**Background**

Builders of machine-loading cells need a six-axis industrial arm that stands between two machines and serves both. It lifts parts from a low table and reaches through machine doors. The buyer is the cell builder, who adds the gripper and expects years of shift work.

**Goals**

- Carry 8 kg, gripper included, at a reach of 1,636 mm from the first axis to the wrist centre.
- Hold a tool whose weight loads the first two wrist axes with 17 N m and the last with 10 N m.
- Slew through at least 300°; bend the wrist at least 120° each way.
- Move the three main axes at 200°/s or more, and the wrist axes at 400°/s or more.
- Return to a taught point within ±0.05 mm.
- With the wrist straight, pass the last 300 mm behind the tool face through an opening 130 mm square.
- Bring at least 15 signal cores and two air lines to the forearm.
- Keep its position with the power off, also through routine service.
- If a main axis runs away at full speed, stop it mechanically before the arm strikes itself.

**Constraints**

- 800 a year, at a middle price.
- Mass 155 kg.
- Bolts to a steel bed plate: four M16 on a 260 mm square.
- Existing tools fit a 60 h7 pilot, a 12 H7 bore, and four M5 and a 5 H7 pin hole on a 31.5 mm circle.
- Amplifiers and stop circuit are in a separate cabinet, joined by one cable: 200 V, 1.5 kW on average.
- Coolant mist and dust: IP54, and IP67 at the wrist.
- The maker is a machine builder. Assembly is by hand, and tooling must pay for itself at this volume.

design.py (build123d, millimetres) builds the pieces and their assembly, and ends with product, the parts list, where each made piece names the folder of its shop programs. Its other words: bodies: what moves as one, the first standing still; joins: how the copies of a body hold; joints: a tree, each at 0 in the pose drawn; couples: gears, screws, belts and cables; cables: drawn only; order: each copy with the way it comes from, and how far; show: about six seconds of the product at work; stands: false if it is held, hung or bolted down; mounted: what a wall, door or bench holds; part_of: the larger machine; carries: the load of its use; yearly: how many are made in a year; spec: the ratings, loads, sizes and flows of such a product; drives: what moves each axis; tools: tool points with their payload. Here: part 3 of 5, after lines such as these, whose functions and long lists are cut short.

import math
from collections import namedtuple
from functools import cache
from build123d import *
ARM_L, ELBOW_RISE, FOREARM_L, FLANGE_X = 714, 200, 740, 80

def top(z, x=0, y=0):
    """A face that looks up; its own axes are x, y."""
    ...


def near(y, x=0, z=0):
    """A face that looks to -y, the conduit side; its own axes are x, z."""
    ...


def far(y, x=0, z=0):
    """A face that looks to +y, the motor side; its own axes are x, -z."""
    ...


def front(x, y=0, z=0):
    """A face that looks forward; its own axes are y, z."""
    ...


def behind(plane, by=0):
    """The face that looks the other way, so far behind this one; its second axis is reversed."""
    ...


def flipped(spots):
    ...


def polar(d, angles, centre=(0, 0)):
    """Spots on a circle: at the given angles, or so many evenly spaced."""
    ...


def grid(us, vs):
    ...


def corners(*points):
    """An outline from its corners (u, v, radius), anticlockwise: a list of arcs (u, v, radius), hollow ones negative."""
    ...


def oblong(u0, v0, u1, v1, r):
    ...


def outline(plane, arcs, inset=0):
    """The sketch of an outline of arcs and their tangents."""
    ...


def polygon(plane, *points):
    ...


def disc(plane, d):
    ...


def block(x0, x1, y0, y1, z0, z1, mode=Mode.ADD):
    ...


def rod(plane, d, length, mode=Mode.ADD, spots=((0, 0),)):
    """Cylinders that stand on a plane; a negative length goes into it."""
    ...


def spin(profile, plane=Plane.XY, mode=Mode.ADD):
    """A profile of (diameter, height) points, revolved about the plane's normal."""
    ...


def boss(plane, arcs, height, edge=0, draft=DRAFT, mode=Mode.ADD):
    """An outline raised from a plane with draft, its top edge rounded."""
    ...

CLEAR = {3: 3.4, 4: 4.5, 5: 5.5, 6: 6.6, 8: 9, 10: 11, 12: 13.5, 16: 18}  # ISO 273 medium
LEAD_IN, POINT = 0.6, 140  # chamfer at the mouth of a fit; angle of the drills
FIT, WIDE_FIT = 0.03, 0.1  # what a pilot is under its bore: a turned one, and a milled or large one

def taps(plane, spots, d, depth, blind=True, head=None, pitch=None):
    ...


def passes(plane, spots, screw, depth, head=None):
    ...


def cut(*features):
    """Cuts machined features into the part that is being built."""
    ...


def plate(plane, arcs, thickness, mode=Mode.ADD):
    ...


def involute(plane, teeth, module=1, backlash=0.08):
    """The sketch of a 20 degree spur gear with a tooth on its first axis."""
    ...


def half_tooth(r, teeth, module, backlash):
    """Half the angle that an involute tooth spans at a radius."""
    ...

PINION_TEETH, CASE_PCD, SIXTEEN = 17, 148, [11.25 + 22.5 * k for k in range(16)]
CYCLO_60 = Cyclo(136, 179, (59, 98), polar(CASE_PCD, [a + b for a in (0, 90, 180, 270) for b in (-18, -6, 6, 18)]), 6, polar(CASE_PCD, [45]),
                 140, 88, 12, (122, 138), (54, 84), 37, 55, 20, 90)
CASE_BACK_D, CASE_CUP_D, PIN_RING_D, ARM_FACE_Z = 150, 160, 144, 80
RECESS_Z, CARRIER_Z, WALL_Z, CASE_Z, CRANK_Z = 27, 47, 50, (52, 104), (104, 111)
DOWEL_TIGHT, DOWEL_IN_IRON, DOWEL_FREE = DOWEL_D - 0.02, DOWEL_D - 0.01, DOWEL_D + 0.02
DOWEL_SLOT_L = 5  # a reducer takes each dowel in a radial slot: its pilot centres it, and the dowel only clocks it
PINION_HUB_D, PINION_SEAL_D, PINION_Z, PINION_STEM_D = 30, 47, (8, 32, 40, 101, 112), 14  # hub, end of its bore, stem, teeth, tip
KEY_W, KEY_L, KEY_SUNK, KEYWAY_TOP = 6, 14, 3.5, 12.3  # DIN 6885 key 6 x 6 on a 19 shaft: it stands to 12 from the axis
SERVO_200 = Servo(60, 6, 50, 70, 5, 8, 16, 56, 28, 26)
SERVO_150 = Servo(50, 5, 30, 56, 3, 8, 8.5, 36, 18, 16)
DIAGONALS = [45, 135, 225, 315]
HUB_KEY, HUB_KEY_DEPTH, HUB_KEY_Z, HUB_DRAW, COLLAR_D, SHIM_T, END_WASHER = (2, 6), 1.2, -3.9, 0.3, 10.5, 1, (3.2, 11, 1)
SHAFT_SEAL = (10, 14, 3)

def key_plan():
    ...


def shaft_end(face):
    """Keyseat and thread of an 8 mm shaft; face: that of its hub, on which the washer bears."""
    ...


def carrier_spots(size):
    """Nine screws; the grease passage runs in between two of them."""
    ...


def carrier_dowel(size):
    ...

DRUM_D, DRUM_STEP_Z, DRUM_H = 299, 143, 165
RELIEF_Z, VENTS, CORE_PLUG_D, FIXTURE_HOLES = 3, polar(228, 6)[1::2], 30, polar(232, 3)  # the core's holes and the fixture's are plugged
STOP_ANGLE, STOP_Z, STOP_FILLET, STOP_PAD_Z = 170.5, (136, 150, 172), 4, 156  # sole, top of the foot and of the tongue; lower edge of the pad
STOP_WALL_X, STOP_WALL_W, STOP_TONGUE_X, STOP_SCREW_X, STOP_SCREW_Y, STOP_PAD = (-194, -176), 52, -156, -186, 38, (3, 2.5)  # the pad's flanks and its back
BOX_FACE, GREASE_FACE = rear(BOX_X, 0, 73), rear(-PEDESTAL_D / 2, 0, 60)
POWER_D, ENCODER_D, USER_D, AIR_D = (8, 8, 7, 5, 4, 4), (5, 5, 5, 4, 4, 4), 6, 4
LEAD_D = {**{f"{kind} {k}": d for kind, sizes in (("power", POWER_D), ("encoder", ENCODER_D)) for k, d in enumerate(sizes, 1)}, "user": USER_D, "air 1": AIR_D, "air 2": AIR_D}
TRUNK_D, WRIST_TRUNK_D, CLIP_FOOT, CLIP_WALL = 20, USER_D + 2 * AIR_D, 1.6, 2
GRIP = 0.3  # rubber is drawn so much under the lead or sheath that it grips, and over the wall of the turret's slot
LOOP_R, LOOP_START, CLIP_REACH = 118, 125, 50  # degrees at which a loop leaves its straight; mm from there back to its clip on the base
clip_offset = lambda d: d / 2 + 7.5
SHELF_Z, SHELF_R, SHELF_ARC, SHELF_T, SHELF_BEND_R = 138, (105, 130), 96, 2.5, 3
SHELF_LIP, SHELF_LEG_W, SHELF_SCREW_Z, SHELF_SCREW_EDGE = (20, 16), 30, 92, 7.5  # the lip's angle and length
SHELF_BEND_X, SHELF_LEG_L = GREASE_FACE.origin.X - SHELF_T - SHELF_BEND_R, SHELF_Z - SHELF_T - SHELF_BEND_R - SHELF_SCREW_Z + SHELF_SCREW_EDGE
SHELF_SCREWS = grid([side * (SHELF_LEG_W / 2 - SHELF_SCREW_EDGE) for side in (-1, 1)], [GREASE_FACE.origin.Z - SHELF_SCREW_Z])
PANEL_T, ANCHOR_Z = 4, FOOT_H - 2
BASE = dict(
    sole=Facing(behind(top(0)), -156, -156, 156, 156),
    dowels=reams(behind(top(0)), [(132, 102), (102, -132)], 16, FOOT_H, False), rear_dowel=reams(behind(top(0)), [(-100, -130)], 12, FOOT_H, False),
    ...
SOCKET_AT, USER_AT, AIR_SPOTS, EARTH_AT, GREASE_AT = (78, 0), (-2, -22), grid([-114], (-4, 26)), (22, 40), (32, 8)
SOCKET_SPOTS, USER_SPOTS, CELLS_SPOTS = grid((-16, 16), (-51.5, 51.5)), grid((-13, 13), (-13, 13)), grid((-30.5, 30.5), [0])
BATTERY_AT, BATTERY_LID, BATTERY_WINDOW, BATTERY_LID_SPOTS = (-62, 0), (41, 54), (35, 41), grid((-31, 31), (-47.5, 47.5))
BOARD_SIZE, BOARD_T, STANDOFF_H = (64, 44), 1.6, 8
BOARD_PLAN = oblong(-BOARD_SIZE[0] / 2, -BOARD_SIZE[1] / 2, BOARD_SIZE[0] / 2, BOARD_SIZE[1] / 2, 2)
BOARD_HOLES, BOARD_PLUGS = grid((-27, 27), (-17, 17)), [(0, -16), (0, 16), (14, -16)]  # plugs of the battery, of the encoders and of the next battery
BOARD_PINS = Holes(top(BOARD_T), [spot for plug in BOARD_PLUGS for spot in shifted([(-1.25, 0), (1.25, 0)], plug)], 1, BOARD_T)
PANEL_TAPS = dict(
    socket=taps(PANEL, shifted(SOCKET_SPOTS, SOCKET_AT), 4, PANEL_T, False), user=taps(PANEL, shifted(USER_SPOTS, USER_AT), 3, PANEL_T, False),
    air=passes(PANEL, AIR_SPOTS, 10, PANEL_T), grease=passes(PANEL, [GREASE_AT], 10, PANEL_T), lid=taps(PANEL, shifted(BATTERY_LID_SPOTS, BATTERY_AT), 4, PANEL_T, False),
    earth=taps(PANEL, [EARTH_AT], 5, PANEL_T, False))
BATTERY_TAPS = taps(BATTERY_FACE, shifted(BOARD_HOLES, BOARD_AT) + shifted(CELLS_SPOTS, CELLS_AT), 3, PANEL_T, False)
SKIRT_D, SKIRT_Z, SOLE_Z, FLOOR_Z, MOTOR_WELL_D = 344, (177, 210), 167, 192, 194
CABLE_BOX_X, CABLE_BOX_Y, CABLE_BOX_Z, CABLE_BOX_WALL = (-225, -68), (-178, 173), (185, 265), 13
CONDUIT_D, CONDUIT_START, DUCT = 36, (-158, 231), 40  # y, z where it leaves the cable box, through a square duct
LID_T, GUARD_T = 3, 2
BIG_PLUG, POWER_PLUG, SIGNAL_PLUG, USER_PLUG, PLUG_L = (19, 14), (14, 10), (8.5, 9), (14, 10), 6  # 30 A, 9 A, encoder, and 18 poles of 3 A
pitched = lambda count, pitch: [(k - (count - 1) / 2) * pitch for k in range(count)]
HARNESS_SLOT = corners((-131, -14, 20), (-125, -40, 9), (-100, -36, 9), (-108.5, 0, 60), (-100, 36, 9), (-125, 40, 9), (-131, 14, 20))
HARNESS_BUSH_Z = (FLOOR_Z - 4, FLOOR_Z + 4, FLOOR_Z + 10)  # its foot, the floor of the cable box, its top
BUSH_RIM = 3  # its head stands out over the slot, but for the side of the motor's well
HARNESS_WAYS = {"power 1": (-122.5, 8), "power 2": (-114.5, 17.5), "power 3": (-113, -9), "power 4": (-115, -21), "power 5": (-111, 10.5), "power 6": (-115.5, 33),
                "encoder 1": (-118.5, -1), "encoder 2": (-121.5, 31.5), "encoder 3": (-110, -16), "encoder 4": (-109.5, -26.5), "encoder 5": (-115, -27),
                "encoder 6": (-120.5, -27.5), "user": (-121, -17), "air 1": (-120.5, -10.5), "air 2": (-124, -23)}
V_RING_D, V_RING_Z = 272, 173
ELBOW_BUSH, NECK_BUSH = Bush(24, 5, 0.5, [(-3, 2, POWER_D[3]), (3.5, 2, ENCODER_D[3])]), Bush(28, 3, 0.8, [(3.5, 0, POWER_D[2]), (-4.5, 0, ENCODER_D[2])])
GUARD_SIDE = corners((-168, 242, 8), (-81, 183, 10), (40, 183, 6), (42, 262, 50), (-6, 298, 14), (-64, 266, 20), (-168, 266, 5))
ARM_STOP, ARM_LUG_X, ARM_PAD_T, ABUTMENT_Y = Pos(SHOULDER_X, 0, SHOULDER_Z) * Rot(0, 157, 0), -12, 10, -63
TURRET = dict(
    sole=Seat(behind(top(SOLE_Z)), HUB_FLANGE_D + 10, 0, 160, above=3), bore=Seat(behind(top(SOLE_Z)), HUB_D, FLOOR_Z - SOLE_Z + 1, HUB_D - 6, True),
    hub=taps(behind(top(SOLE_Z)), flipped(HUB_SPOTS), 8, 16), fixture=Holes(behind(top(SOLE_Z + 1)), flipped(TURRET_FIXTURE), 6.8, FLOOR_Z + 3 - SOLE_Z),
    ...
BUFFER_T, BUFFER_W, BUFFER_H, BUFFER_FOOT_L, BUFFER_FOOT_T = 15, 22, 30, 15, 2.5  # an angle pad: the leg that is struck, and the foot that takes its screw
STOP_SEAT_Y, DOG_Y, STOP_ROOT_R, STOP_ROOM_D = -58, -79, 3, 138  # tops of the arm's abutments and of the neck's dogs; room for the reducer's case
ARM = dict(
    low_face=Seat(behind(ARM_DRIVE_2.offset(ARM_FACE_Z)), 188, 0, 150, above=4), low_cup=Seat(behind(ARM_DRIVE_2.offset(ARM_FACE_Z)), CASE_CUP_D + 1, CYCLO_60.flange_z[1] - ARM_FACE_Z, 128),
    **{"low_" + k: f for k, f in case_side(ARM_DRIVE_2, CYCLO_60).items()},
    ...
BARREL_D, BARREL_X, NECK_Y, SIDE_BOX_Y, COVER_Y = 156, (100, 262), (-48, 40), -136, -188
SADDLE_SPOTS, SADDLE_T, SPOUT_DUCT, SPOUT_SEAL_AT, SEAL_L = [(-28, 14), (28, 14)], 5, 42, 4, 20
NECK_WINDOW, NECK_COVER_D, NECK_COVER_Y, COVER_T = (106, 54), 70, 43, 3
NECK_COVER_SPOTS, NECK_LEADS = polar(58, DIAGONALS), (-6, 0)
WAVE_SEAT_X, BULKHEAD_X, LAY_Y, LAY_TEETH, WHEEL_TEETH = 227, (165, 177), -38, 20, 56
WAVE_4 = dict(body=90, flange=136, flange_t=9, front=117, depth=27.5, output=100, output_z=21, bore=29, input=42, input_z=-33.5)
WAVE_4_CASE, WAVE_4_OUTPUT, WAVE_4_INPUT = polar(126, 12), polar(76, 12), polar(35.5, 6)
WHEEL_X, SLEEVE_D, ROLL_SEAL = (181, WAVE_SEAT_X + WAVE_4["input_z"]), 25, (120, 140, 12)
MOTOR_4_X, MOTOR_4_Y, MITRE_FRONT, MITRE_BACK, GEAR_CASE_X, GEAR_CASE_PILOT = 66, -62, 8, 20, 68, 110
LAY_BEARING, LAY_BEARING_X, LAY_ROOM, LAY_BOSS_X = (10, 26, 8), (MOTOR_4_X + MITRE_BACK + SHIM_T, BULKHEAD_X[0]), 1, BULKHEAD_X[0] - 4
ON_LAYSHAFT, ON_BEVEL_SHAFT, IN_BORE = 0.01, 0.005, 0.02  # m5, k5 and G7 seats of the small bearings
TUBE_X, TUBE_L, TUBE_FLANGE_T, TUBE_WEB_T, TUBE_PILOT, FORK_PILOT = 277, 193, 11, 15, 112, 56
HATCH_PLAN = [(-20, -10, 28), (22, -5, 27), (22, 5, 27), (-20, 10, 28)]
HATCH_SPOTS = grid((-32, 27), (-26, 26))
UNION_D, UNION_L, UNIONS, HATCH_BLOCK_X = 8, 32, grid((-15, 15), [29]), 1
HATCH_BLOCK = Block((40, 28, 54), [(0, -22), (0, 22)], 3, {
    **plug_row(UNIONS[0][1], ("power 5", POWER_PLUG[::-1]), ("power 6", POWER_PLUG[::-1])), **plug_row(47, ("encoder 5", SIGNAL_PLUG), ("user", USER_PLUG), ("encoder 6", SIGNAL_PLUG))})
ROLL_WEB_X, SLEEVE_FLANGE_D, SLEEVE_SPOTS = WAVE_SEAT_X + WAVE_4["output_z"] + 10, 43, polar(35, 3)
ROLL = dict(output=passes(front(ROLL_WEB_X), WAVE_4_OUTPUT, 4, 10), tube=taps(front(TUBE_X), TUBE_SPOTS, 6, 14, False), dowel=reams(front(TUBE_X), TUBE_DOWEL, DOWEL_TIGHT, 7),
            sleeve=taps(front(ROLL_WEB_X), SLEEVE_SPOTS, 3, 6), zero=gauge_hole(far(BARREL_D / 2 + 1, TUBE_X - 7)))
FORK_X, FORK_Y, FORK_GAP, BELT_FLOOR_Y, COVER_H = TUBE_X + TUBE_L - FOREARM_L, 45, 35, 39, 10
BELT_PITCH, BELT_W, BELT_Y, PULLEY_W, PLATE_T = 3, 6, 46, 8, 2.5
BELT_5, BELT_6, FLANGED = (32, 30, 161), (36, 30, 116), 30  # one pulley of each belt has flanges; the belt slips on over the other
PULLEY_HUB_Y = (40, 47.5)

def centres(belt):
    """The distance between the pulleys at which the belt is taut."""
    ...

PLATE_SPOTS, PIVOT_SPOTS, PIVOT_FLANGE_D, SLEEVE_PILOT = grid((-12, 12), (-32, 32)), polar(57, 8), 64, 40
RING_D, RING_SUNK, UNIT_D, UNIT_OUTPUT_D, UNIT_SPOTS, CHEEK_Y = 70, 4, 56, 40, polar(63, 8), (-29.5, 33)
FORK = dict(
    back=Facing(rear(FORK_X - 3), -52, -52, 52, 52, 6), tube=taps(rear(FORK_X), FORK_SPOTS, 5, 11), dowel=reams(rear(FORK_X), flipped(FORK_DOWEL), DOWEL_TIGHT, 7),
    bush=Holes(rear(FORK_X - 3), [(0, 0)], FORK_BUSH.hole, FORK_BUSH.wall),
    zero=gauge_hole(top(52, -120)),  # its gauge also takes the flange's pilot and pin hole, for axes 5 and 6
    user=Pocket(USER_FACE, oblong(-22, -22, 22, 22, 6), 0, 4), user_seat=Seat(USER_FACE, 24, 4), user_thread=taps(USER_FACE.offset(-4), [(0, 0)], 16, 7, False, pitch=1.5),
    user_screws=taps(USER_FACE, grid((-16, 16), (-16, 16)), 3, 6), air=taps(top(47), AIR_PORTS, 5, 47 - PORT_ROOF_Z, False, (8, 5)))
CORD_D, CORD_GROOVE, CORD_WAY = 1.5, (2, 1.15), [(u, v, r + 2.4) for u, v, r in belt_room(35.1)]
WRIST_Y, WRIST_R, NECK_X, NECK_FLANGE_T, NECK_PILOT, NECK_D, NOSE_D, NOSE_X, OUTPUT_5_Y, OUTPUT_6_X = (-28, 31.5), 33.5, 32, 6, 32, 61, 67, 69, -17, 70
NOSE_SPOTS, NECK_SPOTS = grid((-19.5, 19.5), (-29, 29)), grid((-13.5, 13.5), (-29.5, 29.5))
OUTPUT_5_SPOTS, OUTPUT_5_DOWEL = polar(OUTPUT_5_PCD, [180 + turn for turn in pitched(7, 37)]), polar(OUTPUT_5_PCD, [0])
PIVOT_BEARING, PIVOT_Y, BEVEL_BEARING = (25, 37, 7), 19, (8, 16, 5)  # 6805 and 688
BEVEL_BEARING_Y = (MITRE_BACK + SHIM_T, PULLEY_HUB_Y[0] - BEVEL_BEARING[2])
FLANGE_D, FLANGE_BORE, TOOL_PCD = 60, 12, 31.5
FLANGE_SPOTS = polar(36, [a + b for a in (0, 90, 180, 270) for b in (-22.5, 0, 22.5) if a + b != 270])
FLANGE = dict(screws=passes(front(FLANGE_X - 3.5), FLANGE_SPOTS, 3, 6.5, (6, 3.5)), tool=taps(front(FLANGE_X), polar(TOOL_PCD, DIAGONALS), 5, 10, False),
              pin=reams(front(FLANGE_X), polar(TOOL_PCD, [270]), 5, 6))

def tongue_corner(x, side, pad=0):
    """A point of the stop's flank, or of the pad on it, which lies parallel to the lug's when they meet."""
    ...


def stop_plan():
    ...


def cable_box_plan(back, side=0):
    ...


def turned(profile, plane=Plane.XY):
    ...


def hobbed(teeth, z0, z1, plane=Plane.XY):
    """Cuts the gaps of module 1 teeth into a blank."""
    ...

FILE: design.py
LAY_X = (MOTOR_4_X + MITRE_FRONT + HUB_DRAW, LAY_BEARING_X[0] + HUB_DRAW, BULKHEAD_X[0] + LAY_BEARING[2], WHEEL_X[0] - 1, WHEEL_X[0] + 12)  # tip, step, collar, teeth, end
LAY_END = shaft_end(behind(top(MOTOR_4_X + MITRE_FRONT)))


def layshaft_profile(stock=0):
    tip, shoulder, collar, teeth, end = LAY_X
    small, seat, waist = 7.99 + stock, LAY_BEARING[0] + ON_LAYSHAFT + stock, LAY_BEARING[0] - 0.15
    relief = [(seat, LAY_BEARING_X[0] + 12), (waist, LAY_BEARING_X[0] + 13), (waist, LAY_BEARING_X[1] - 5), (seat, LAY_BEARING_X[1] - 4)]
    return [(small - 0.6, tip), (small, tip + 0.3), (small, shoulder), (seat - 1, shoulder), (seat, shoulder + 0.5), *relief, (seat, collar), (13, collar),
            (13, teeth - 1.5), (16, teeth), (LAY_TEETH + 2, teeth), (LAY_TEETH + 2, end)], []


def make_layshaft():
    with BuildPart() as shaft:
        turned(layshaft_profile())
        cut(*LAY_END)
        hobbed(LAY_TEETH, *LAY_X[3:])
    return shaft.part


SPACER_L = LAY_BEARING_X[1] - LAY_BEARING_X[0] - LAY_BEARING[2]
SPACER_PROFILE = ([(13, 0), (14, 0.5), (14, SPACER_L - 0.5), (13, SPACER_L)], [(10.1, 0), (10.1, SPACER_L)])
GUARD_D, GUARD_PILOT, GUARD_PILOT_L = 27, LAY_BEARING[1] - 0.05, 9
GUARD_PROFILE = ([(GUARD_PILOT - 1, 0), (GUARD_PILOT, 0.5), (GUARD_PILOT, GUARD_PILOT_L), (GUARD_D, GUARD_PILOT_L + 0.5), (GUARD_D, SPACER_L - GUARD_PILOT_L - 0.5),
                  (GUARD_PILOT, SPACER_L - GUARD_PILOT_L), (GUARD_PILOT, SPACER_L - 0.5), (GUARD_PILOT - 1, SPACER_L)], [(21, 0), (21, SPACER_L)])


def make_layshaft_guard():
    """A standing tube that keeps the harness off the layshaft, and grease off the harness."""
    with BuildPart() as guard:
        turned(GUARD_PROFILE)
    return guard.part


def make_layshaft_spacer():
    with BuildPart() as spacer:
        turned(SPACER_PROFILE)
    return spacer.part


WHEEL_HOLES = passes(behind(top(WHEEL_X[0] + 4.5)), WAVE_4_INPUT, 3, WHEEL_X[1] - WHEEL_X[0] - 4.5, (6, 4.5))


def wheel_profile(stock=0):
    (back, seat), bore = WHEEL_X, WAVE_4["input"] - stock
    return [(WHEEL_TEETH + 2, back), (WHEEL_TEETH + 2, seat + 3)], [(SLEEVE_D + 2, back), (SLEEVE_D + 2, seat), (bore, seat), (bore, seat + 2.5), (bore + 1, seat + 3)]


def make_roll_gear():
    with BuildPart() as wheel:
        turned(wheel_profile())
        cut(WHEEL_HOLES)
        hobbed(WHEEL_TEETH, WHEEL_X[0], WHEEL_X[1] + 3)
    return wheel.part


ROLL_SEAT_X = ROLL_WEB_X - 10
ROLL_PROFILE = (
    [(ROLL_SEAL[0] - 2, ROLL_SEAT_X - 2.5), (ROLL_SEAL[0], ROLL_SEAT_X), (ROLL_SEAL[0], BARREL_X[1] + 1), (BARREL_D - 1, BARREL_X[1] + 1), (BARREL_D, BARREL_X[1] + 1.5), (BARREL_D, TUBE_X - 0.5),
     (BARREL_D - 1, TUBE_X), (TUBE_PILOT - WIDE_FIT, TUBE_X), (TUBE_PILOT - WIDE_FIT, TUBE_X + 3.4), (TUBE_PILOT - 1.2, TUBE_X + 4)],
    [(WAVE_4["output"] + 1.2, ROLL_SEAT_X - 2.5), (WAVE_4["output"], ROLL_SEAT_X - 1.9), (WAVE_4["output"], ROLL_SEAT_X), (SLEEVE_D, ROLL_SEAT_X), (SLEEVE_D, ROLL_WEB_X - LEAD_IN),
     (SLEEVE_D + 1.2, ROLL_WEB_X), (86, ROLL_WEB_X), (86, TUBE_X + 3), (88, TUBE_X + 4)])


def make_roll_flange():
    with BuildPart() as flange:
        turned(ROLL_PROFILE, front(0))
        cut(*ROLL.values())
    return flange.part


SLEEVE_PROFILE = ([(SLEEVE_D - 2, BULKHEAD_X[0] - 3), (SLEEVE_D, BULKHEAD_X[0] - 1), (SLEEVE_D, ROLL_SEAT_X - 1), (SLEEVE_D + 0.08, ROLL_SEAT_X), (SLEEVE_D + 0.08, ROLL_WEB_X),
                   (SLEEVE_FLANGE_D, ROLL_WEB_X), (SLEEVE_FLANGE_D, ROLL_WEB_X + 3)],
                  [(20, BULKHEAD_X[0] - 3), (20, ROLL_WEB_X + 1), (24, ROLL_WEB_X + 3)])
SLEEVE_HOLES = passes(top(ROLL_WEB_X + 3), SLEEVE_SPOTS, 3, 3)


def make_cable_sleeve():
    with BuildPart() as sleeve:
        turned(SLEEVE_PROFILE)
        cut(SLEEVE_HOLES)
    return sleeve.part


PIVOT_TOP, BEVEL_SEAT_D = BELT_FLOOR_Y + PLATE_T, BEVEL_BEARING[1] + IN_BORE  # the outer rings slide in, on retaining compound
PIVOT_LAND = (BEVEL_BEARING_Y[0] + BEVEL_BEARING[2] + 0.1, BEVEL_BEARING_Y[1] - 0.1)  # it holds the shaft's seal
PIVOT_PROFILE = (
    [(PIVOT_BEARING[0] - 1, PIVOT_Y), (PIVOT_BEARING[0], PIVOT_Y + 0.5), (PIVOT_BEARING[0], CHEEK_Y[1]), (SLEEVE_PILOT - 1, CHEEK_Y[1]), (SLEEVE_PILOT - FIT, CHEEK_Y[1] + 0.5),
     (SLEEVE_PILOT - FIT, BELT_FLOOR_Y), (PIVOT_FLANGE_D, BELT_FLOOR_Y), (PIVOT_FLANGE_D, PIVOT_TOP)],
    [(16.6, PIVOT_Y), (BEVEL_SEAT_D, PIVOT_Y + 0.3), (BEVEL_SEAT_D, PIVOT_LAND[0]), (SHAFT_SEAL[1], PIVOT_LAND[0]), (SHAFT_SEAL[1], PIVOT_LAND[1]), (BEVEL_SEAT_D, PIVOT_LAND[1]),
     (BEVEL_SEAT_D, PIVOT_TOP - 0.3), (16.6, PIVOT_TOP)])
PIVOT_HOLES = passes(top(PIVOT_TOP), PIVOT_SPOTS, 3, PLATE_T)


def make_wrist_pivot():
    with BuildPart() as pivot:
        turned(PIVOT_PROFILE)
        cut(PIVOT_HOLES)
    return pivot.part


def bevel_shaft_profile(stock=0):
    """From each end: the seat of a hub, that of a bearing, and the hardened collar on which the seal runs; all are ground."""
    (inner, outer), low, high = BEVEL_BEARING_Y, MITRE_FRONT + HUB_DRAW, PULLEY_HUB_Y[1] - HUB_DRAW
    small, seat, track = 7.99 + stock, BEVEL_BEARING[0] + ON_BEVEL_SHAFT + stock, SHAFT_SEAL[0] + stock
    collar = [(seat, inner + BEVEL_BEARING[2]), (track - 0.6, inner + BEVEL_BEARING[2]), (track, inner + 5.5), (track, outer - 0.5), (track - 0.6, outer), (seat, outer)]
    return [(7.4 + stock, low), (small, low + 0.3), (small, inner), (seat, inner + 0.3), *collar, (seat, PULLEY_HUB_Y[0] - 0.3), (small, PULLEY_HUB_Y[0]), (small, high - 0.3),
            (7.4 + stock, high)], []


BEVEL_ENDS = [shaft_end(behind(top(MITRE_FRONT))), shaft_end(top(PULLEY_HUB_Y[1]))]


def make_bevel_shaft():
    with BuildPart() as shaft:
        turned(bevel_shaft_profile())
        cut(*BEVEL_ENDS[0], *BEVEL_ENDS[1])
    return shaft.part


FLANGE_PROFILE = ([(55, OUTPUT_6_X), (56, OUTPUT_6_X + 0.5), (56, FLANGE_X - 3.5), (FLANGE_D - 0.02, FLANGE_X - 3.5), (FLANGE_D - 0.02, FLANGE_X - 0.5), (FLANGE_D - 1, FLANGE_X)],
                  [(FLANGE_BORE + 0.8, OUTPUT_6_X), (FLANGE_BORE, OUTPUT_6_X + 0.4), (FLANGE_BORE, FLANGE_X - 0.4), (FLANGE_BORE + 0.8, FLANGE_X)])


def make_tool_flange():
    with BuildPart() as flange:
        turned(FLANGE_PROFILE, front(0))
        cut(*FLANGE.values())
    return flange.part


# ================================================================ sheet pieces; the flat ones lie on z = 0
def sheet(arcs, thickness, holes=(), screw=5, tapped=(), windows=()):
    with BuildPart() as piece:
        plate(Plane.XY, arcs, thickness)
        if holes:
            rod(Plane.XY, CLEAR[screw], thickness, Mode.SUBTRACT, holes)
        for window in windows:
            plate(Plane.XY, window, thickness, Mode.SUBTRACT)
        cut(*[f._replace(plane=top(thickness)) for f in tapped])
    return piece.part


def centred(halves, r, at=(0, 0)):
    return oblong(at[0] - halves[0], at[1] - halves[1], at[0] + halves[0], at[1] + halves[1], r)


def square(half, r, at=(0, 0)):
    return centred((half, half), r, at)


def make_connector_plate():
    windows = [centred((17.5, 41), 3, SOCKET_AT), square(10, 8, USER_AT), centred(BATTERY_WINDOW, 2, BATTERY_AT)]
    return sheet(centred((144, 66), 5), PANEL_T, BASE["panel"].spots, 5, PANEL_TAPS.values(), windows)


def make_battery_lid():
    return sheet(centred(BATTERY_LID, 5), PANEL_T, BATTERY_LID_SPOTS, 4, [BATTERY_TAPS])


def make_cable_box_lid():
    with BuildPart() as lid:
        plate(Plane.XY, cable_box_plan(CABLE_BOX_X[0]), LID_T)
        rod(Plane.XY, MOTOR_WELL_D, LID_T, Mode.SUBTRACT)
        block(-71, 0, -190, -70, 0, LID_T, Mode.SUBTRACT)
        rod(Plane.XY, CLEAR[5], LID_T, Mode.SUBTRACT, TURRET["lid"].spots)
    return lid.part


def make_side_guard():
    return sheet(GUARD_SIDE, GUARD_T, TURRET["guard"].spots)


def make_neck_cover():
    with BuildPart() as cover:
        rod(Plane.XY, NECK_COVER_D, COVER_T)
        rod(Plane.XY, CLEAR[4], COVER_T, Mode.SUBTRACT, NECK_COVER_SPOTS)
        rod(Plane.XY, NECK_BUSH.hole, COVER_T, Mode.SUBTRACT, [NECK_LEADS])
    return cover.part


HATCH_TAPS = taps(top(COVER_T), [(HATCH_BLOCK_X + v, u) for u, v in HATCH_BLOCK.spots], 3, COVER_T, False)


def make_hatch_cover():
    return sheet(HATCH_PLAN, COVER_T, HATCH_SPOTS, 4, [HATCH_TAPS])


def make_user_cover():
    return sheet(square(21, 5), GUARD_T, FORK["user_screws"].spots, 3)


SADDLE_TAPS = taps(top(SADDLE_T), SADDLE_SPOTS, 4, SADDLE_T, False)


def make_conduit_saddle():
    return sheet(oblong(-36, 2, 36, 26, 4), SADDLE_T, tapped=[SADDLE_TAPS])


def make_motor_plate():  # slotted, to tension the belt
    with BuildPart() as motor_plate:
        plate(Plane.XY, oblong(-23.5, -36.5, 23.5, 36.5, 5), PLATE_T)
        rod(Plane.XY, SERVO_150.pilot + 0.3, PLATE_T, Mode.SUBTRACT)
        rod(Plane.XY, CLEAR[3], PLATE_T, Mode.SUBTRACT, polar(SERVO_150.pcd, DIAGONALS))
        with BuildSketch():
            with Locations(*PLATE_SPOTS):
                SlotCenterToCenter(3, CLEAR[4])
        extrude(amount=PLATE_T, mode=Mode.SUBTRACT)
    return motor_plate.part


def shelf_fold(edge, width, angle, length):
    """A flange of the shelf, bent down from the middle of an edge of its top face; x points away from the edge."""
    bend = Axis(edge.from_local_coords((0, 0, -SHELF_T - SHELF_BEND_R)), edge.y_dir)
    section = polygon(Plane(edge.origin, edge.y_dir, edge.x_dir), (-width / 2, -SHELF_T), (width / 2, -SHELF_T), (width / 2, 0), (-width / 2, 0))
    onward = Plane(edge.location * Pos(0, 0, -SHELF_T - SHELF_BEND_R) * Rot(0, angle, 0) * Pos(0, 0, SHELF_BEND_R))
    revolve(section, bend, angle)
    shelf_flange(onward, width, length)


def shelf_flange(plane, width, length):
    """The straight of a flange, with its outer corners rounded."""
    extrude(outline(plane, oblong(-10, -width / 2, length, width / 2, 3)) & polygon(plane, (0, -width), (length, -width), (length, width), (0, width)), SHELF_T, dir=plane.z_dir)


def shelf_ends(z):
    """The middle of each end of the shelf's deck; x points on along the lane."""
    return [top(z, *polar(sum(SHELF_R), [180 + side * SHELF_ARC / 2])[0]).rotated((0, 0, 180 + side * (SHELF_ARC / 2 + 90))) for side in (-1, 1)]


def shelf_deck(z):
    """The flat of the shelf, under a height, as far as its three bends."""
    (inner, outer), start = SHELF_R, Plane.XZ.rotated((0, 0, 180 - SHELF_ARC / 2))
    revolve(polygon(start, (inner, z - SHELF_T), (outer, z - SHELF_T), (outer, z), (inner, z)), Axis.Z, SHELF_ARC)
    block(-LOOP_R, SHELF_BEND_X, -SHELF_LEG_W / 2, SHELF_LEG_W / 2, z - SHELF_T, z)


def make_harness_shelf():
    with BuildPart() as shelf:
        shelf_deck(SHELF_Z)
        for end in shelf_ends(SHELF_Z):
            shelf_fold(end, SHELF_R[1] - SHELF_R[0], *SHELF_LIP)
        shelf_fold(top(SHELF_Z, SHELF_BEND_X), SHELF_LEG_W, 90, SHELF_LEG_L)
        rod(GREASE_FACE, CLEAR[5], SHELF_T, Mode.SUBTRACT, SHELF_SCREWS)
    return shelf.part


def make_battery_board():
    return sheet(BOARD_PLAN, BOARD_T, BOARD_HOLES, 3, [BOARD_PINS])


# ================================================================ bought units
def servo_length(s):
    return s.stator + s.brake + s.encoder


def sockets(s):
    """Where the keyed plugs for power with brake, and for the encoder, end; the wrist motors have flying leads there."""
    small = s.square < 100
    return [Vector(-s.square / 2 - (3 if small else 14), 0, -s.stator - s.brake / 2), Vector(-s.square / 2 - 3 if small else -52, 0, s.encoder * 0.35 - servo_length(s))]


def make_servo_stator(s):
    half, big = s.square / 2, s.square > 100
    with BuildPart() as stator:
        plate(behind(Plane.XY), square(half, half * 0.25), s.flange)
        plate(behind(Plane.XY), square(half - 3 * big, half * 0.3), s.stator)
        if s is not SERVO_150:  # flutes for the screws
            rod(behind(Plane.XY, s.flange), s.screw * 2.4, s.stator, Mode.SUBTRACT, polar(s.pcd + s.screw * 0.4, DIAGONALS))
            rod(behind(Plane.XY, s.flange), s.screw * 3, s.stator, Mode.SUBTRACT, polar(s.pcd + s.screw * 2, DIAGONALS))
        if big:  # cooling grooves
            with PolarLocations(half - 3, 4), Locations(*[(0, y, -s.stator / 2 - 6) for y in (-27, -9, 9, 27)]):
                Box(7, 7, s.stator - 28, mode=Mode.SUBTRACT)
        height = 5 if big else PLATE_T
        spin([(0, 0), (s.pilot - FIT, 0), (s.pilot - FIT, height - 0.5), (s.pilot - 1, height), (0, height)])
        if big:  # groove of its O-ring
            spin([(s.pilot - 2.4, 1.5), (s.pilot, 1.5), (s.pilot, 3.5), (s.pilot - 2.4, 3.5)], mode=Mode.SUBTRACT)
        else:  # seat of a shaft seal
            rod(top(height), SHAFT_SEAL[1], -SHAFT_SEAL[2] - 0.5, Mode.SUBTRACT)
        spin([(0, height), (s.shaft + 0.1, height), (s.shaft + 0.1, -s.flange - 4), (half * 1.04, -s.flange - 4), (half * 1.04, 4 - s.stator), (s.shaft + 0.1, 4 - s.stator),
              (s.shaft + 0.1, -s.stator), (0, -s.stator)], mode=Mode.SUBTRACT)
        rod(Plane.XY, s.screw if s is SERVO_150 else CLEAR[s.screw], -s.flange - 2, Mode.SUBTRACT, polar(s.pcd, DIAGONALS))
    return stator.part

def make_servo_brake(s):
    half, back, plug = s.square / 2, behind(Plane.XY, s.stator), sockets(s)[0]
    with BuildPart() as brake:
        if s.square > 100:
            spin([(0, 0), (126, 0), (126, 6), (118, 9), (118, s.brake * 0.45), (112, s.brake * 0.5), (112, s.brake - 3), (106, s.brake), (0, s.brake)], back)
            with Locations(back.offset(s.brake * 0.7)), PolarLocations(59, 32):  # fins
                Box(10, 4, s.brake * 0.5)
        else:
            plate(back, square(half - 0.5, half * 0.45), s.brake)
            if s is SERVO_200:
                rod(back, 13, s.brake, Mode.SUBTRACT, polar(s.pcd + 2, DIAGONALS))
        width = min(s.square * 0.28, s.brake - 4)
        block(plug.X, -half * 0.7, -width / 2, width / 2, plug.Z - width * 0.4, plug.Z + width * 0.4)
        spin([(0, 0), (s.shaft + 1, 0), (s.shaft + 1, s.brake / 2 - 2), (half * 1.2, s.brake / 2 - 2), (half * 1.2, s.brake / 2 + 2), (s.shaft + 1, s.brake / 2 + 2),
              (s.shaft + 1, s.brake), (0, s.brake)], back, Mode.SUBTRACT)
    return brake.part


def make_servo_encoder(s):
    half, back, plug = s.square / 2, behind(Plane.XY, s.stator + s.brake), sockets(s)[1]
    with BuildPart() as encoder:
        if s.square > 100:
            spin([(0, 0), (102, 0), (100, 12), (90, 15), (86, s.encoder - 18), (70, s.encoder - 13), (0, s.encoder - 13)], back)
            boss(back, square(30, 7), s.encoder, 3, draft=3)
        else:
            boss(back, square(half - 1, half * 0.2), s.encoder, 2, draft=1)
            if s is SERVO_200:
                rod(back, 10, s.encoder, Mode.SUBTRACT, polar(s.pcd, DIAGONALS))
                rod(back, 11, s.encoder, Mode.SUBTRACT, polar(s.pcd + 8, DIAGONALS))
        block(plug.X, -half * 0.3, -s.square * 0.1, s.square * 0.1, plug.Z - s.encoder * 0.22, plug.Z + s.encoder * 0.22)
        rod(back, half * 0.8, s.encoder - 6, Mode.SUBTRACT)
    return encoder.part


def make_servo_rotor(s):
    half, end = s.square / 2, -s.stator - s.brake - 6
    with BuildPart() as rotor:
        tip = s.shaft_l - HUB_DRAW * (s.square < 100)
        spin([(0, tip), (s.shaft - 0.6, tip), (s.shaft, tip - 0.3), (s.shaft, end), (0, end)])
        rod(behind(Plane.XY, s.flange + 5), half, s.stator - s.flange - 10)  # magnets
        rod(behind(Plane.XY, s.stator + s.brake / 2 - 1.5), half * 1.1, 3)  # brake disc
        rod(top(end), half * 0.7, 1.5)  # code disc
        if s.square > 100:
            plate(front(s.shaft / 2 - KEY_SUNK, 0, PINION_Z[0] + KEY_L / 2 + 4), oblong(-KEY_W / 2 + 0.01, -KEY_L / 2, KEY_W / 2 - 0.01, KEY_L / 2, 2.9), KEY_W)
            rod(top(s.shaft_l), 6, -16, Mode.SUBTRACT)
        else:
            shoulder = LAY_Y - MOTOR_4_Y - MITRE_BACK - SHIM_T if s is SERVO_200 else PULLEY_HUB_Y[0] - BELT_FLOOR_Y
            rod(top(-0.7), SHAFT_SEAL[0], shoulder + 0.7)
            cut(*shaft_end(top(s.shaft_l)))
    return rotor.part


def crank_spots(size):
    return polar(PINION_TEETH + size.teeth, [0, 180])


def dowel_slot(face, spot):
    reach = Vector(spot).normalized() * (DOWEL_SLOT_L - DOWEL_FREE) / 2
    return plate(face, [(spot[0] + side * reach.X, spot[1] + side * reach.Y, DOWEL_FREE / 2) for side in (-1, 1)], 7, Mode.SUBTRACT)


def make_cyclo_case(size):
    (z0, z1), (f0, f1), body, seat, (first, second) = CASE_Z, size.flange_z, size.body - FIT, size.bearing[1] + 0.1, size.bearing_z
    deep = size is CYCLO_60
    back = CASE_BACK_D if deep else body
    flange = [(size.flange, ARM_FACE_Z - 0.5), (CASE_CUP_D, ARM_FACE_Z - 0.5), (CASE_CUP_D, f1)] if deep else [(size.flange, f1)]
    mouth = [(size.bearing[0] + 2, z1), (size.bearing[0] + 2, second + 10.1), (seat, second + 10.1)]
    with BuildPart() as case:
        spin([(seat, z0), (back - 1, z0), (back, z0 + 0.5), (back, f0), (size.flange, f0), *flange, (body, f1), (body, f1 + 1), (body - 2.4, f1 + 1), (body - 2.4, f1 + 3), (body, f1 + 3),
              (body, z1 - 0.5), (body - 1, z1), *mouth, (seat, second - 0.1), (seat - 8, second - 0.1), (seat - 8, first + 10.1), (seat, first + 10.1)])
        if deep:
            rod(top(first + 12), PIN_RING_D, 12, Mode.SUBTRACT)
            rod(top(f1), size.screw, -15, Mode.SUBTRACT, size.spots)
        else:
            rod(top(f0), CLEAR[size.screw], f1 - f0, Mode.SUBTRACT, size.spots)
        dowel_slot(behind(top(f1)), *flipped(size.dowel))
    return case.part


def make_cyclo_bearing(size):
    return make_ring(*size.bearing, 10)


CARRIER_THREAD = {8: 15, 12: 18}  # depth


def make_cyclo_carrier(size):
    with BuildPart() as carrier:
        spin([(24, CARRIER_Z), (45.4, CARRIER_Z), (45.4, CARRIER_Z + 1.6), (50.8, CARRIER_Z + 1.6), (50.8, CARRIER_Z), (size.carrier - 1, CARRIER_Z), (size.carrier - FIT, CARRIER_Z + 0.5),
              (size.carrier - FIT, CASE_Z[0] - 0.5), (size.bearing[0], CASE_Z[0] - 0.5), (size.bearing[0], CASE_Z[1] - 1), (24, CASE_Z[1] - 1)])
        rod(top(CARRIER_Z), size.bolt, CARRIER_THREAD[size.bolt], Mode.SUBTRACT, carrier_spots(size))
        dowel_slot(top(CARRIER_Z), *carrier_dowel(size))
        rod(top(CASE_Z[1]), size.journal + 0.06, -37, Mode.SUBTRACT, crank_spots(size))
    return carrier.part


def make_cyclo_crank(size):
    with BuildPart() as crank:
        extrude(involute(top(CRANK_Z[0] + 0.5), size.teeth), CRANK_Z[1] - CRANK_Z[0] - 0.5)
        rod(top(CRANK_Z[0] + 0.5), size.journal, -37)
    return crank.part


def make_wave_4_housing():
    w = WAVE_4
    with BuildPart() as housing:
        spin([(35.2, -w["depth"]), (w["body"] - 1.6, -w["depth"]), (w["body"] - FIT, 0.8 - w["depth"]), (w["body"] - FIT, 0), (w["flange"], 0), (w["flange"], w["flange_t"]),
              (w["front"], w["flange_t"]), (w["front"], w["output_z"] - 4), (w["output"] + 0.1, w["output_z"] - 4), (w["output"] + 0.1, 2), (64.2, 2), (64.2, -21), (35.2, -21)])
        rod(Plane.XY, CLEAR[4], w["flange_t"], Mode.SUBTRACT, WAVE_4_CASE)
    return housing.part


def make_wave_4_output():
    w = WAVE_4
    with BuildPart() as output:  # with its flexspline
        spin([(35.2, 2.3), (62.4, 2.3), (62.4, -20), (64, -20), (64, 2.3), (w["output"] - FIT, 2.3), (w["output"] - FIT, w["output_z"] - 0.5), (w["output"] - 1, w["output_z"]),
              (35.2, w["output_z"])])
        rod(top(w["output_z"]), 4, -8, Mode.SUBTRACT, WAVE_4_OUTPUT)
    return output.part


def make_wave_4_input():
    w = WAVE_4
    with BuildPart() as shaft:  # with its wave generator
        spin([(w["bore"], w["input_z"]), (w["input"] - 1, w["input_z"]), (w["input"] - 0.02, w["input_z"] + 0.5), (w["input"] - 0.02, -w["depth"] - 0.4),
              (35.1, -w["depth"] - 0.4), (35.1, -19), (62, -19),
              (62, -10), (35.1, -10), (35.1, w["output_z"] - 1), (w["bore"], w["output_z"] - 1)])
        rod(top(w["input_z"]), 3, 5, Mode.SUBTRACT, WAVE_4_INPUT)
    return shaft.part


BEND_FACE, BEND_HUB = -BELT_FLOOR_Y - OUTPUT_5_Y, [y - BELT_FLOOR_Y for y in PULLEY_HUB_Y]


def make_wave_5_housing():
    with BuildPart() as housing:
        spin([(14, PLATE_T), (RING_D - FIT, PLATE_T), (RING_D - FIT, 0.5 - RING_SUNK), (RING_D - 1, -RING_SUNK), (UNIT_D, -RING_SUNK), (UNIT_D, BEND_FACE + 2.5),
              (UNIT_OUTPUT_D + 0.06, BEND_FACE + 2.5), (UNIT_OUTPUT_D + 0.06, -13), (51.2, -13), (51.2, 0), (COLLAR_D + 0.06, 0), (COLLAR_D + 0.06, 0.8), (14, 0.8)])
        rod(top(PLATE_T), CLEAR[3], -PLATE_T - RING_SUNK, Mode.SUBTRACT, UNIT_SPOTS)
    return housing.part


def make_wave_5_output():
    with BuildPart() as output:  # with its flexspline
        spin([(0, BEND_FACE), (UNIT_OUTPUT_D - 1, BEND_FACE), (UNIT_OUTPUT_D - FIT, BEND_FACE + 0.5), (UNIT_OUTPUT_D - FIT, -12.7), (51, -12.7), (51, -0.3), (49.6, -0.3), (49.6, -11.7),
              (0, -11.7)])
        rod(top(BEND_FACE), 4, 8.5, Mode.SUBTRACT, OUTPUT_5_SPOTS)
        rod(top(BEND_FACE), DOWEL_FREE, 8.5, Mode.SUBTRACT, OUTPUT_5_DOWEL)
    return output.part


def make_wave_5_input():
    shoulder, tip = BEND_HUB[0], BEND_HUB[1] - HUB_DRAW
    with BuildPart() as shaft:  # with its wave generator
        spin([(0, -6), (49.2, -6), (49.2, -0.5), (COLLAR_D, -0.5), (COLLAR_D, shoulder), (8, shoulder), (8, tip - 0.3), (7.4, tip), (0, tip)])
        cut(*shaft_end(top(BEND_HUB[1])))
    return shaft.part


# the parts of axis 6's unit are drawn along z from the wrist centre
CUP_X, NOSE_EARS, RETAINER_T = NECK_X + NECK_FLANGE_T + 1, oblong(-24, -WRIST_R, 24, WRIST_R, 4), 3


def make_wave_6_housing():
    flange, stem = NECK_X + NECK_FLANGE_T, MITRE_BACK + SHIM_T + 1
    with BuildPart() as housing:
        plate(top(NECK_X), oblong(WRIST_Y[0], -WRIST_R, WRIST_Y[1], WRIST_R, 3), NECK_FLANGE_T)
        spin([(0, stem), (20, stem), (20, NECK_X - 5), (NECK_PILOT - 1, NECK_X - 5), (NECK_PILOT - FIT, NECK_X - 4.5), (NECK_PILOT - FIT, flange), (NECK_D, flange), (NECK_D, 50),
              (NOSE_D, 58), (NOSE_D, NOSE_X), (0, NOSE_X)])
        plate(top(58), NOSE_EARS, NOSE_X - 58)
        spin([(0, NOSE_X), (50.06, NOSE_X), (50.06, 60), (43.4, 60), (43.4, CUP_X), (COLLAR_D + 0.06, CUP_X), (COLLAR_D + 0.06, stem), (0, stem)], mode=Mode.SUBTRACT)
        rod(top(NECK_X), 3, NECK_FLANGE_T, Mode.SUBTRACT, NECK_SPOTS)
        rod(top(NOSE_X), 3, -7, Mode.SUBTRACT, NOSE_SPOTS)
    return housing.part


def make_wave_6_retainer():
    with BuildPart() as retainer:  # of its crossed roller bearing
        plate(top(NOSE_X), NOSE_EARS, RETAINER_T)
        spin([(0, NOSE_X), (NOSE_D, NOSE_X), (NOSE_D, NOSE_X + RETAINER_T), (64, NOSE_X + RETAINER_T), (64, FLANGE_X - 4.5), (63, FLANGE_X - 4), (0, FLANGE_X - 4)])
        spin([(0, NOSE_X), (50.06, NOSE_X), (50.06, NOSE_X + 0.5), (57, NOSE_X + 0.5), (57, FLANGE_X), (0, FLANGE_X)], mode=Mode.SUBTRACT)
        rod(top(NOSE_X), CLEAR[3], RETAINER_T, Mode.SUBTRACT, NOSE_SPOTS)
        rod(top(NOSE_X), 2, 7, Mode.SUBTRACT, [(-13, 31.5), (13, -31.5)])
    return retainer.part


def make_wave_6_output():
    face = OUTPUT_6_X
    with BuildPart() as output:  # with its flexspline
        spin([(0, face + 5), (FLANGE_BORE - 1, face + 5), (FLANGE_BORE - 0.02, face + 4.5), (FLANGE_BORE - 0.02, face), (50, face), (50, 60.3), (43.2, 60.3), (43.2, CUP_X + 0.3),
              (42, CUP_X + 0.3), (42, face - 8), (0, face - 8)])
        rod(top(face), 3, -7, Mode.SUBTRACT, FLANGE_SPOTS)
    return output.part


def make_wave_6_input():
    shoulder, tip = MITRE_BACK + SHIM_T, MITRE_FRONT + HUB_DRAW
    with BuildPart() as shaft:  # with its wave generator
        spin([(0, CUP_X + 7), (41.6, CUP_X + 7), (41.6, CUP_X + 0.5), (COLLAR_D, CUP_X + 0.5), (COLLAR_D, shoulder), (8, shoulder), (8, tip + 0.3), (7.4, tip), (0, tip)])
        cut(*shaft_end(behind(top(MITRE_FRONT))))
    return shaft.part


def keyed_bore(z0, z1):
    rod(top(z0), 8.01, z1 - z0, Mode.SUBTRACT)
    block(0, 5, -HUB_KEY[0] / 2, HUB_KEY[0] / 2, z0, z1, Mode.SUBTRACT)


def make_key():
    with BuildPart() as key:
        plate(shaft_end(Plane.XY).keyseat.plane.offset(-HUB_KEY_DEPTH), key_plan(), HUB_KEY[0])
    return key.part


MITRE_TEETH, MITRE_FACE = 20, 4.5


def make_mitre_gear():
    """Module 1; the apex of its cones is the origin."""
    # a lapped pair has spiral teeth, left and right; they are drawn straight, and with more backlash
    pitch_r, cone = MITRE_TEETH / 2, MITRE_TEETH / 2 * math.sqrt(2)
    flank = [(pitch_r * math.tan(math.pi / 4 + math.atan(h / cone)), half_tooth(cone + h, 2 * cone, 1, 0.14) * math.sqrt(2)) for h in (-1.25, -0.5, 0.25, 1)]
    rim = [(r * math.cos(a := 2 * math.pi * k / MITRE_TEETH + side * half), r * math.sin(a)) for k in range(MITRE_TEETH) for side in (-1, 1) for r, half in flank[::-side]]
    toe = 2 * pitch_r * (1 - MITRE_FACE / cone)
    with BuildPart() as gear:
        loft([polygon(top(z), *[(u * z / pitch_r, v * z / pitch_r) for u, v in rim]) for z in (5, 13)], ruled=True)
        spin([(0, MITRE_FRONT), (2 * (toe - MITRE_FRONT), MITRE_FRONT), (2 * toe - 11, 5.5), (29, 5.5), (16, 12), (0, 12)], mode=Mode.INTERSECT)
        rod(top(11), 15, MITRE_BACK - 11)
        keyed_bore(0, MITRE_BACK)
    return gear.part


def belt_point(belt, s, h):
    """The point s along the pitch line, clockwise from the top of the motor's pulley, and h outside it."""
    (r1, r2), span = (n * BELT_PITCH / (2 * math.pi) for n in belt[:2]), centres(belt)
    a = math.asin((r1 - r2) / span)
    run, wrap = span * math.cos(a), r2 * (math.pi - 2 * a)
    if s < run:
        return (r1 + h) * math.sin(a) + s * math.cos(a), (r1 + h) * math.cos(a) - s * math.sin(a)
    if s < run + wrap:
        t = math.pi / 2 - a - (s - run) / r2
        return span + (r2 + h) * math.cos(t), (r2 + h) * math.sin(t)
    if (s := s - run - wrap) < run:
        return span + (r2 + h) * math.sin(a) - s * math.cos(a), -(r2 + h) * math.cos(a) - s * math.sin(a)
    t = a - math.pi / 2 - (s - run) / r1
    return (r1 + h) * math.cos(t), (r1 + h) * math.sin(t)


def pulley_turns(belt):
    """The angles at which a groove of each pulley meets a tooth of the belt."""
    teeth = [belt_point(belt, (k + 0.5) * BELT_PITCH, 0) for k in range(belt[2])]
    (u1, v1), (u2, v2) = min(teeth), max(teeth)
    return math.degrees(math.atan2(v1, u1)), math.degrees(math.atan2(v2, u2 - centres(belt))) + 180


def make_belt(belt):
    tooth = [(-1, -0.4), (-0.75, -1.1), (-0.35, -1.5), (0.35, -1.5), (0.75, -1.1), (1, -0.4)]
    inside = [belt_point(belt, (k + 0.5) * BELT_PITCH + u, h) for k in range(belt[2]) for u, h in tooth]
    r1, r2 = (n * BELT_PITCH / (2 * math.pi) + 0.8 for n in belt[:2])
    with BuildPart() as band:
        plate(top(-BELT_W / 2), [(0, 0, r1), (centres(belt), 0, r2)], BELT_W)
        extrude(polygon(top(-BELT_W / 2), *inside), BELT_W, dir=(0, 0, 1), mode=Mode.SUBTRACT)
    return band.part


def pulley_d(teeth):
    return teeth * BELT_PITCH / math.pi - 0.8


def make_pulley(teeth):
    with BuildPart() as pulley:
        with BuildSketch(top(-PULLEY_W / 2)):
            Circle(pulley_d(teeth) / 2)
            with PolarLocations(pulley_d(teeth) / 2, teeth):
                SlotOverall(2.6, 2.1, mode=Mode.SUBTRACT)
        extrude(amount=PULLEY_W)
        if teeth == FLANGED:
            for z in (-PULLEY_W / 2, PULLEY_W / 2 - 0.8):
                rod(top(z), pulley_d(teeth) + 3.5, 0.8)
        back, face = (y - BELT_Y for y in PULLEY_HUB_Y)
        spin([(0, back), (COLLAR_D, back), (COLLAR_D, back + 0.5), (11.8, back + 0.5), (11.8, 0), (0, 0)])
        rod(top(face), END_WASHER[1] + 1, PULLEY_W, Mode.SUBTRACT)
        keyed_bore(back, face)
    return pulley.part


def make_junction(b):
    """A housed block with two ears, and a keyed plug in each of its sockets."""
    w, length, h = b.size
    with BuildPart() as junction:
        plate(Plane.XY, oblong(-w / 2, -length / 2, w / 2, length / 2, 1), h)
        for u, v in b.spots:
            plate(Plane.XY, [(u, v, b.screw + 0.5), (u / 2, v / 2, b.screw + 0.5)], 3)
        rod(Plane.XY, CLEAR[b.screw], 3, Mode.SUBTRACT, b.spots)
        for (width, height), x, z in b.plugs.values():
            block(x - width / 2, x + width / 2, -length / 2 - PLUG_L, length / 2 + PLUG_L, z - height / 2, z + height / 2)
        if b is HATCH_BLOCK:
            rod(near(length / 2), UNION_D - 0.04, length, Mode.SUBTRACT, UNIONS)
    return junction.part


def make_main_socket():
    """Bulkhead housing of size 16B (IEC 61984) with its four modules and locking pins."""
    with BuildPart() as socket:
        plate(Plane.XY, oblong(-22, -57, 22, 57, 5), 4)
        plate(Plane.XY, oblong(-21.5, -46, 21.5, 46, 6), 30)
        plate(top(12), oblong(-18, -42, 18, 42, 4), 18, Mode.SUBTRACT)
        plate(top(-16), oblong(-17, -38, 17, 38, 3), 42)
        for d, across, along in ((4, pitched(3, 10), (-27, -11)), (2.5, pitched(6, 5.4), (4, 11)), (1, pitched(9, 3.4), (20, 23.4, 26.8, 30.2))):
            rod(top(26), d, -10, Mode.SUBTRACT, grid(across, along))
        for y in (-24, 24):
            rod(front(-27, y, 20), 6, 6)
            rod(front(21, y, 20), 6, 6)
        rod(Plane.XY, CLEAR[4], 4, Mode.SUBTRACT, SOCKET_SPOTS)
    return socket.part


def make_user_socket():
    with BuildPart() as socket:
        plate(Plane.XY, square(17, 4), 3)
        spin([(0, -12), (18, -12), (18, 0), (24, 0), (24, 19), (20, 19), (20, 10), (0, 10)])
        rod(Plane.XY, CLEAR[3], 3, Mode.SUBTRACT, USER_SPOTS)
    return socket.part


def make_user_outlet():
    with BuildPart() as outlet:
        spin([(0, -20), (14, -20), (14, -11), (16, -11), (16, -4), (23.8, -4), (23.8, 0), (12, 0), (12, -8), (0, -8)])
        rod(Plane.XY, 2.5, -2.5, Mode.SUBTRACT, polar(18, 2))  # for a pin spanner
    return outlet.part


BARB_L, BARB_Z = 9, 5


def make_air_elbow():
    with BuildPart() as elbow:
        extrude(polygon(Plane.XY, *polar(8, 6)), 9)
        rod(Plane.XY, 5, -4)
        rod(front(0, 0, BARB_Z), 3, BARB_L)
        rod(top(-4), 2, BARB_Z + 5, Mode.SUBTRACT)
        rod(front(0, 0, BARB_Z), 1.8, BARB_L, Mode.SUBTRACT)
    return elbow.part


def make_nut(d, flats, height):
    with BuildPart() as nut:
        extrude(polygon(Plane.XY, *polar(flats / math.cos(math.pi / 6), 6)), height)
        spin([(d, 0), (flats, 0), (1.2 * flats, 0.07 * flats), (1.2 * flats, height - 0.07 * flats), (flats, height), (d, height)], mode=Mode.INTERSECT)
    return nut.part


TAG_T, TAG_END = 0.8, (11.3, 0, 2)


def make_earth_tag():
    with BuildPart() as tag:
        rod(Plane.XY, 9.5, TAG_T)
        block(0, 7.1, -1.7, 1.7, 0, TAG_T)
        rod(front(*TAG_END), 4, -4.8)
        rod(front(*TAG_END), 2.4, -4, Mode.SUBTRACT)
        rod(Plane.XY, 5.3, TAG_T, Mode.SUBTRACT)
    return tag.part


FITTING_L, NIPPLE_L, STANDPIPE_L = 17, 12, 90


def make_fitting(shank, inner=6):
    """For a 6 mm tube, and one of the inner size in its shank."""
    with BuildPart() as fitting:
        extrude(polygon(Plane.XY, *polar(17, 6)), 7)
        spin([(0, -shank), (10, -shank), (10, 0), (13, 0), (13, FITTING_L), (0, FITTING_L)])
        spin([(0, -shank), (inner, -shank), (inner, 0), (6, 2), (6, FITTING_L), (0, FITTING_L)], mode=Mode.SUBTRACT)
    return fitting.part


def make_air_union():
    end, stop = UNION_L / 2, 2
    with BuildPart() as union:
        spin([(AIR_D, -end), (UNION_D - 1, -end), (UNION_D, 1 - end), (UNION_D, end - 1), (UNION_D - 1, end), (AIR_D, end), (AIR_D, stop), (2.5, stop), (2.5, -stop), (AIR_D, -stop)])
    return union.part


def make_extension(length, shank):
    """It brings a grease port out to where a hand reaches its plug."""
    with BuildPart() as extension:
        spin([(0, -shank), (10, -shank), (10, 0), (14, 0), (14, length), (0, length)])
        extrude(polygon(top(length - 10), *polar(16.4, 6)), 10)
        spin([(0, -shank), (6, -shank), (6, length - 10), (10, length - 10), (10, length), (0, length)], mode=Mode.SUBTRACT)
    return extension.part


def make_core_plug():
    with BuildPart() as cup:
        spin([(0, -8), (CORE_PLUG_D - 2, -8), (CORE_PLUG_D + 0.1, -7), (CORE_PLUG_D + 0.1, -1), (CORE_PLUG_D - 2, -1), (CORE_PLUG_D - 2, -6.5), (CORE_PLUG_D - 3, -7), (0, -7)])
    return cup.part


def make_p_clip(d, central=False):
    """Drawn shut by the screw in its lug, which lies beside the ring's foot or beside its centre."""
    centre = front(-7, clip_offset(d), 0 if central else d / 2 + CLIP_WALL)
    with BuildPart() as clip:
        block(-7, 7, -6, clip_offset(d), 0, CLIP_FOOT)
        rod(centre, d + 2 * CLIP_WALL - 0.4, 14)
        rod(centre, d - GRIP, 14, Mode.SUBTRACT)
        rod(Plane.XY, CLEAR[5], CLIP_FOOT, Mode.SUBTRACT)
    return clip.part


def make_harness_bush():
    """It grips each lead in a way of its own, and is slit to each; the slits are shut as fitted."""
    foot, floor, head = HARNESS_BUSH_Z
    with BuildPart() as bush:
        extrude(outline(top(floor), HARNESS_SLOT, -BUSH_RIM), head - floor)
        rod(top(floor), MOTOR_WELL_D + 18, head - floor, Mode.SUBTRACT)
        extrude(outline(top(foot), HARNESS_SLOT, -GRIP), floor - foot)
        for name, spot in HARNESS_WAYS.items():
            rod(top(foot, *spot), LEAD_D[name] - GRIP, head - foot, Mode.SUBTRACT)
    return bush.part


def make_turret_buffer():
    (flank, web), (_, foot, crest), (back, root) = STOP_PAD, STOP_Z, STOP_WALL_X
    low, ends = STOP_PAD_Z, [(root + 1, -1), (STOP_TONGUE_X, -1), (STOP_TONGUE_X, 1), (root + 1, 1)]
    with BuildPart() as buffer:  # a saddle over the tongue
        plate(top(low), corners(*[(*tongue_corner(x, side, flank), 1) for x, side in ends]), crest + web - low)
        fillet(buffer.faces().sort_by(Axis.Z)[-1].edges(), 0.9)
        plate(top(crest), oblong(back + 2, -8, root + 6, 8, 4), web)
        plate(top(foot), corners(*stop_plan()), crest - foot, Mode.SUBTRACT)
        rod(top(crest, STOP_SCREW_X), CLEAR[5], web, Mode.SUBTRACT)
    return buffer.part


def make_arm_buffer():
    with BuildPart() as buffer:  # its screw lies beyond the abutment
        plate(Plane.XY, oblong(-7.5, -22, 7.5, 21, 2), ARM_PAD_T)
        cut(passes(top(4), ARM["buffer"].spots, 5, 4, (9.5, ARM_PAD_T)))
    return buffer.part


def make_elbow_buffer():
    with BuildPart() as buffer:  # its foot and screw lie clear of what strikes the leg
        plate(near(BUFFER_W / 2), corners((0, 0, STOP_ROOT_R), (BUFFER_T + BUFFER_FOOT_L, 0, 0.5), (BUFFER_T + BUFFER_FOOT_L, BUFFER_FOOT_T, 0.5), (BUFFER_T, BUFFER_FOOT_T, 0.5),
                                          (BUFFER_T, BUFFER_H, STOP_ROOT_R), (0, BUFFER_H, 1)), BUFFER_W)
        cut(passes(top(BUFFER_FOOT_T), [(BUFFER_T + BUFFER_FOOT_L / 2, 0)], 5, BUFFER_FOOT_T))
    return buffer.part


def make_v_ring():
    """Drawn as fitted, stretched 10 % over its seat; its lip presses on the base's rim."""
    d, bore, back, lip = V_RING_D, V_RING_D - 0.1, V_RING_Z, DRUM_H - 0.3
    with BuildPart() as ring:
        spin([(bore, back), (d + 8, back), (d + 8, back - 4), (d + 4, back - 4.5), (d + 13, lip + 1.1), (d + 12, lip), (d + 10.5, lip), (d + 2, back - 5.3), (bore, back - 5.3)])
    return ring.part


def make_battery():
    with BuildPart() as battery:
        plate(Plane.XY, [(*spot, 3.5) for spot in CELLS_SPOTS], 3)
        plate(Plane.XY, oblong(-27, -16, 27, 16, 3), 17)
        rod(Plane.XY, CLEAR[3], 3, Mode.SUBTRACT, CELLS_SPOTS)
    return battery.part


def make_standoff(d, height, stud):
    with BuildPart() as standoff:
        extrude(polygon(Plane.XY, *polar(2 * d + 0.3, 6)), height)
        rod(Plane.XY, d, -stud)
        rod(top(height), d, -2 * d, Mode.SUBTRACT)
    return standoff.part


def make_ring(bore, d, height, z=0):
    """Washers, shims and bearing rings."""
    with BuildPart() as ring:
        spin([(bore, z), (d, z), (d, z + height), (bore, z + height)])
    return ring.part


def make_shim(d):
    return make_ring(8.1, d, SHIM_T, MITRE_BACK)


def bearing_rings(bore, d, width):
    middle = bore + (d - bore) * 0.32
    return make_ring(bore, middle, width), make_ring(middle + 0.06, d, width)


def make_lip_seal(shaft, d, width):
    h = d - shaft
    with BuildPart() as seal:
        spin([(d - 0.07 * h, 0), (d, 0.1 * width), (d, width), (d - 0.25 * h, width), (d - 0.28 * h, 0.28 * width), (shaft + 0.3 * h, 0.28 * width), (shaft + 0.35 * h, 0.9 * width),
              (shaft + 0.2 * h, 0.95 * width), (shaft, 0.75 * width), (shaft, 0.68 * width), (shaft + 0.17 * h, 0.28 * width), (shaft + 0.2 * h, 0)])
    return seal.part


def make_o_ring(bore, cord):
    with BuildPart() as ring:
        Torus((bore + cord) / 2, cord / 2)
    return ring.part


def make_cover_ring():
    way = outline(near(-FORK_Y - CORD_GROOVE[1] / 2), CORD_WAY).outer_wire()
    with BuildPart() as ring:
        sweep(disc(Plane(way @ 0, z_dir=way % 0), CORD_D), way)
    return ring.part


def make_grommet(bush):
    """Slit to each way, so that leads go in with their plugs on; the slits are shut as fitted."""
    hole, wall = bush.hole, bush.wall
    with BuildPart() as grommet:
        spin([(0, 2), (hole + 5, 2), (hole + 5, 0), (hole + 0.08, 0), (hole + 0.08, -wall), (hole + 2 * bush.barb, -wall), (hole - 1, -wall - 3), (0, -wall - 3)])
        for u, v, d in bush.ways:
            rod(top(2, u, v), d, -wall - 5, Mode.SUBTRACT)
    return grommet.part


def make_conduit_seal():  # 1 over the duct on each side
    with BuildPart() as seal:
        plate(Plane.XY, square(DUCT / 2 + 1, 1.5), 20)
        rod(Plane.XY, CONDUIT_D, 20, Mode.SUBTRACT)
    return seal.part


def make_spout_seal():  # 1 over its pocket on each side
    with BuildPart() as seal:
        plate(far(-SPOUT_DUCT / 2 - 1), oblong(-SPOUT_DUCT / 2 - 1, -SEAL_L, SPOUT_DUCT / 2 + 1, 0, 5.5), SPOUT_DUCT + 2)
        rod(Plane.XY, CONDUIT_D, SEAL_L, Mode.SUBTRACT)
    return seal.part
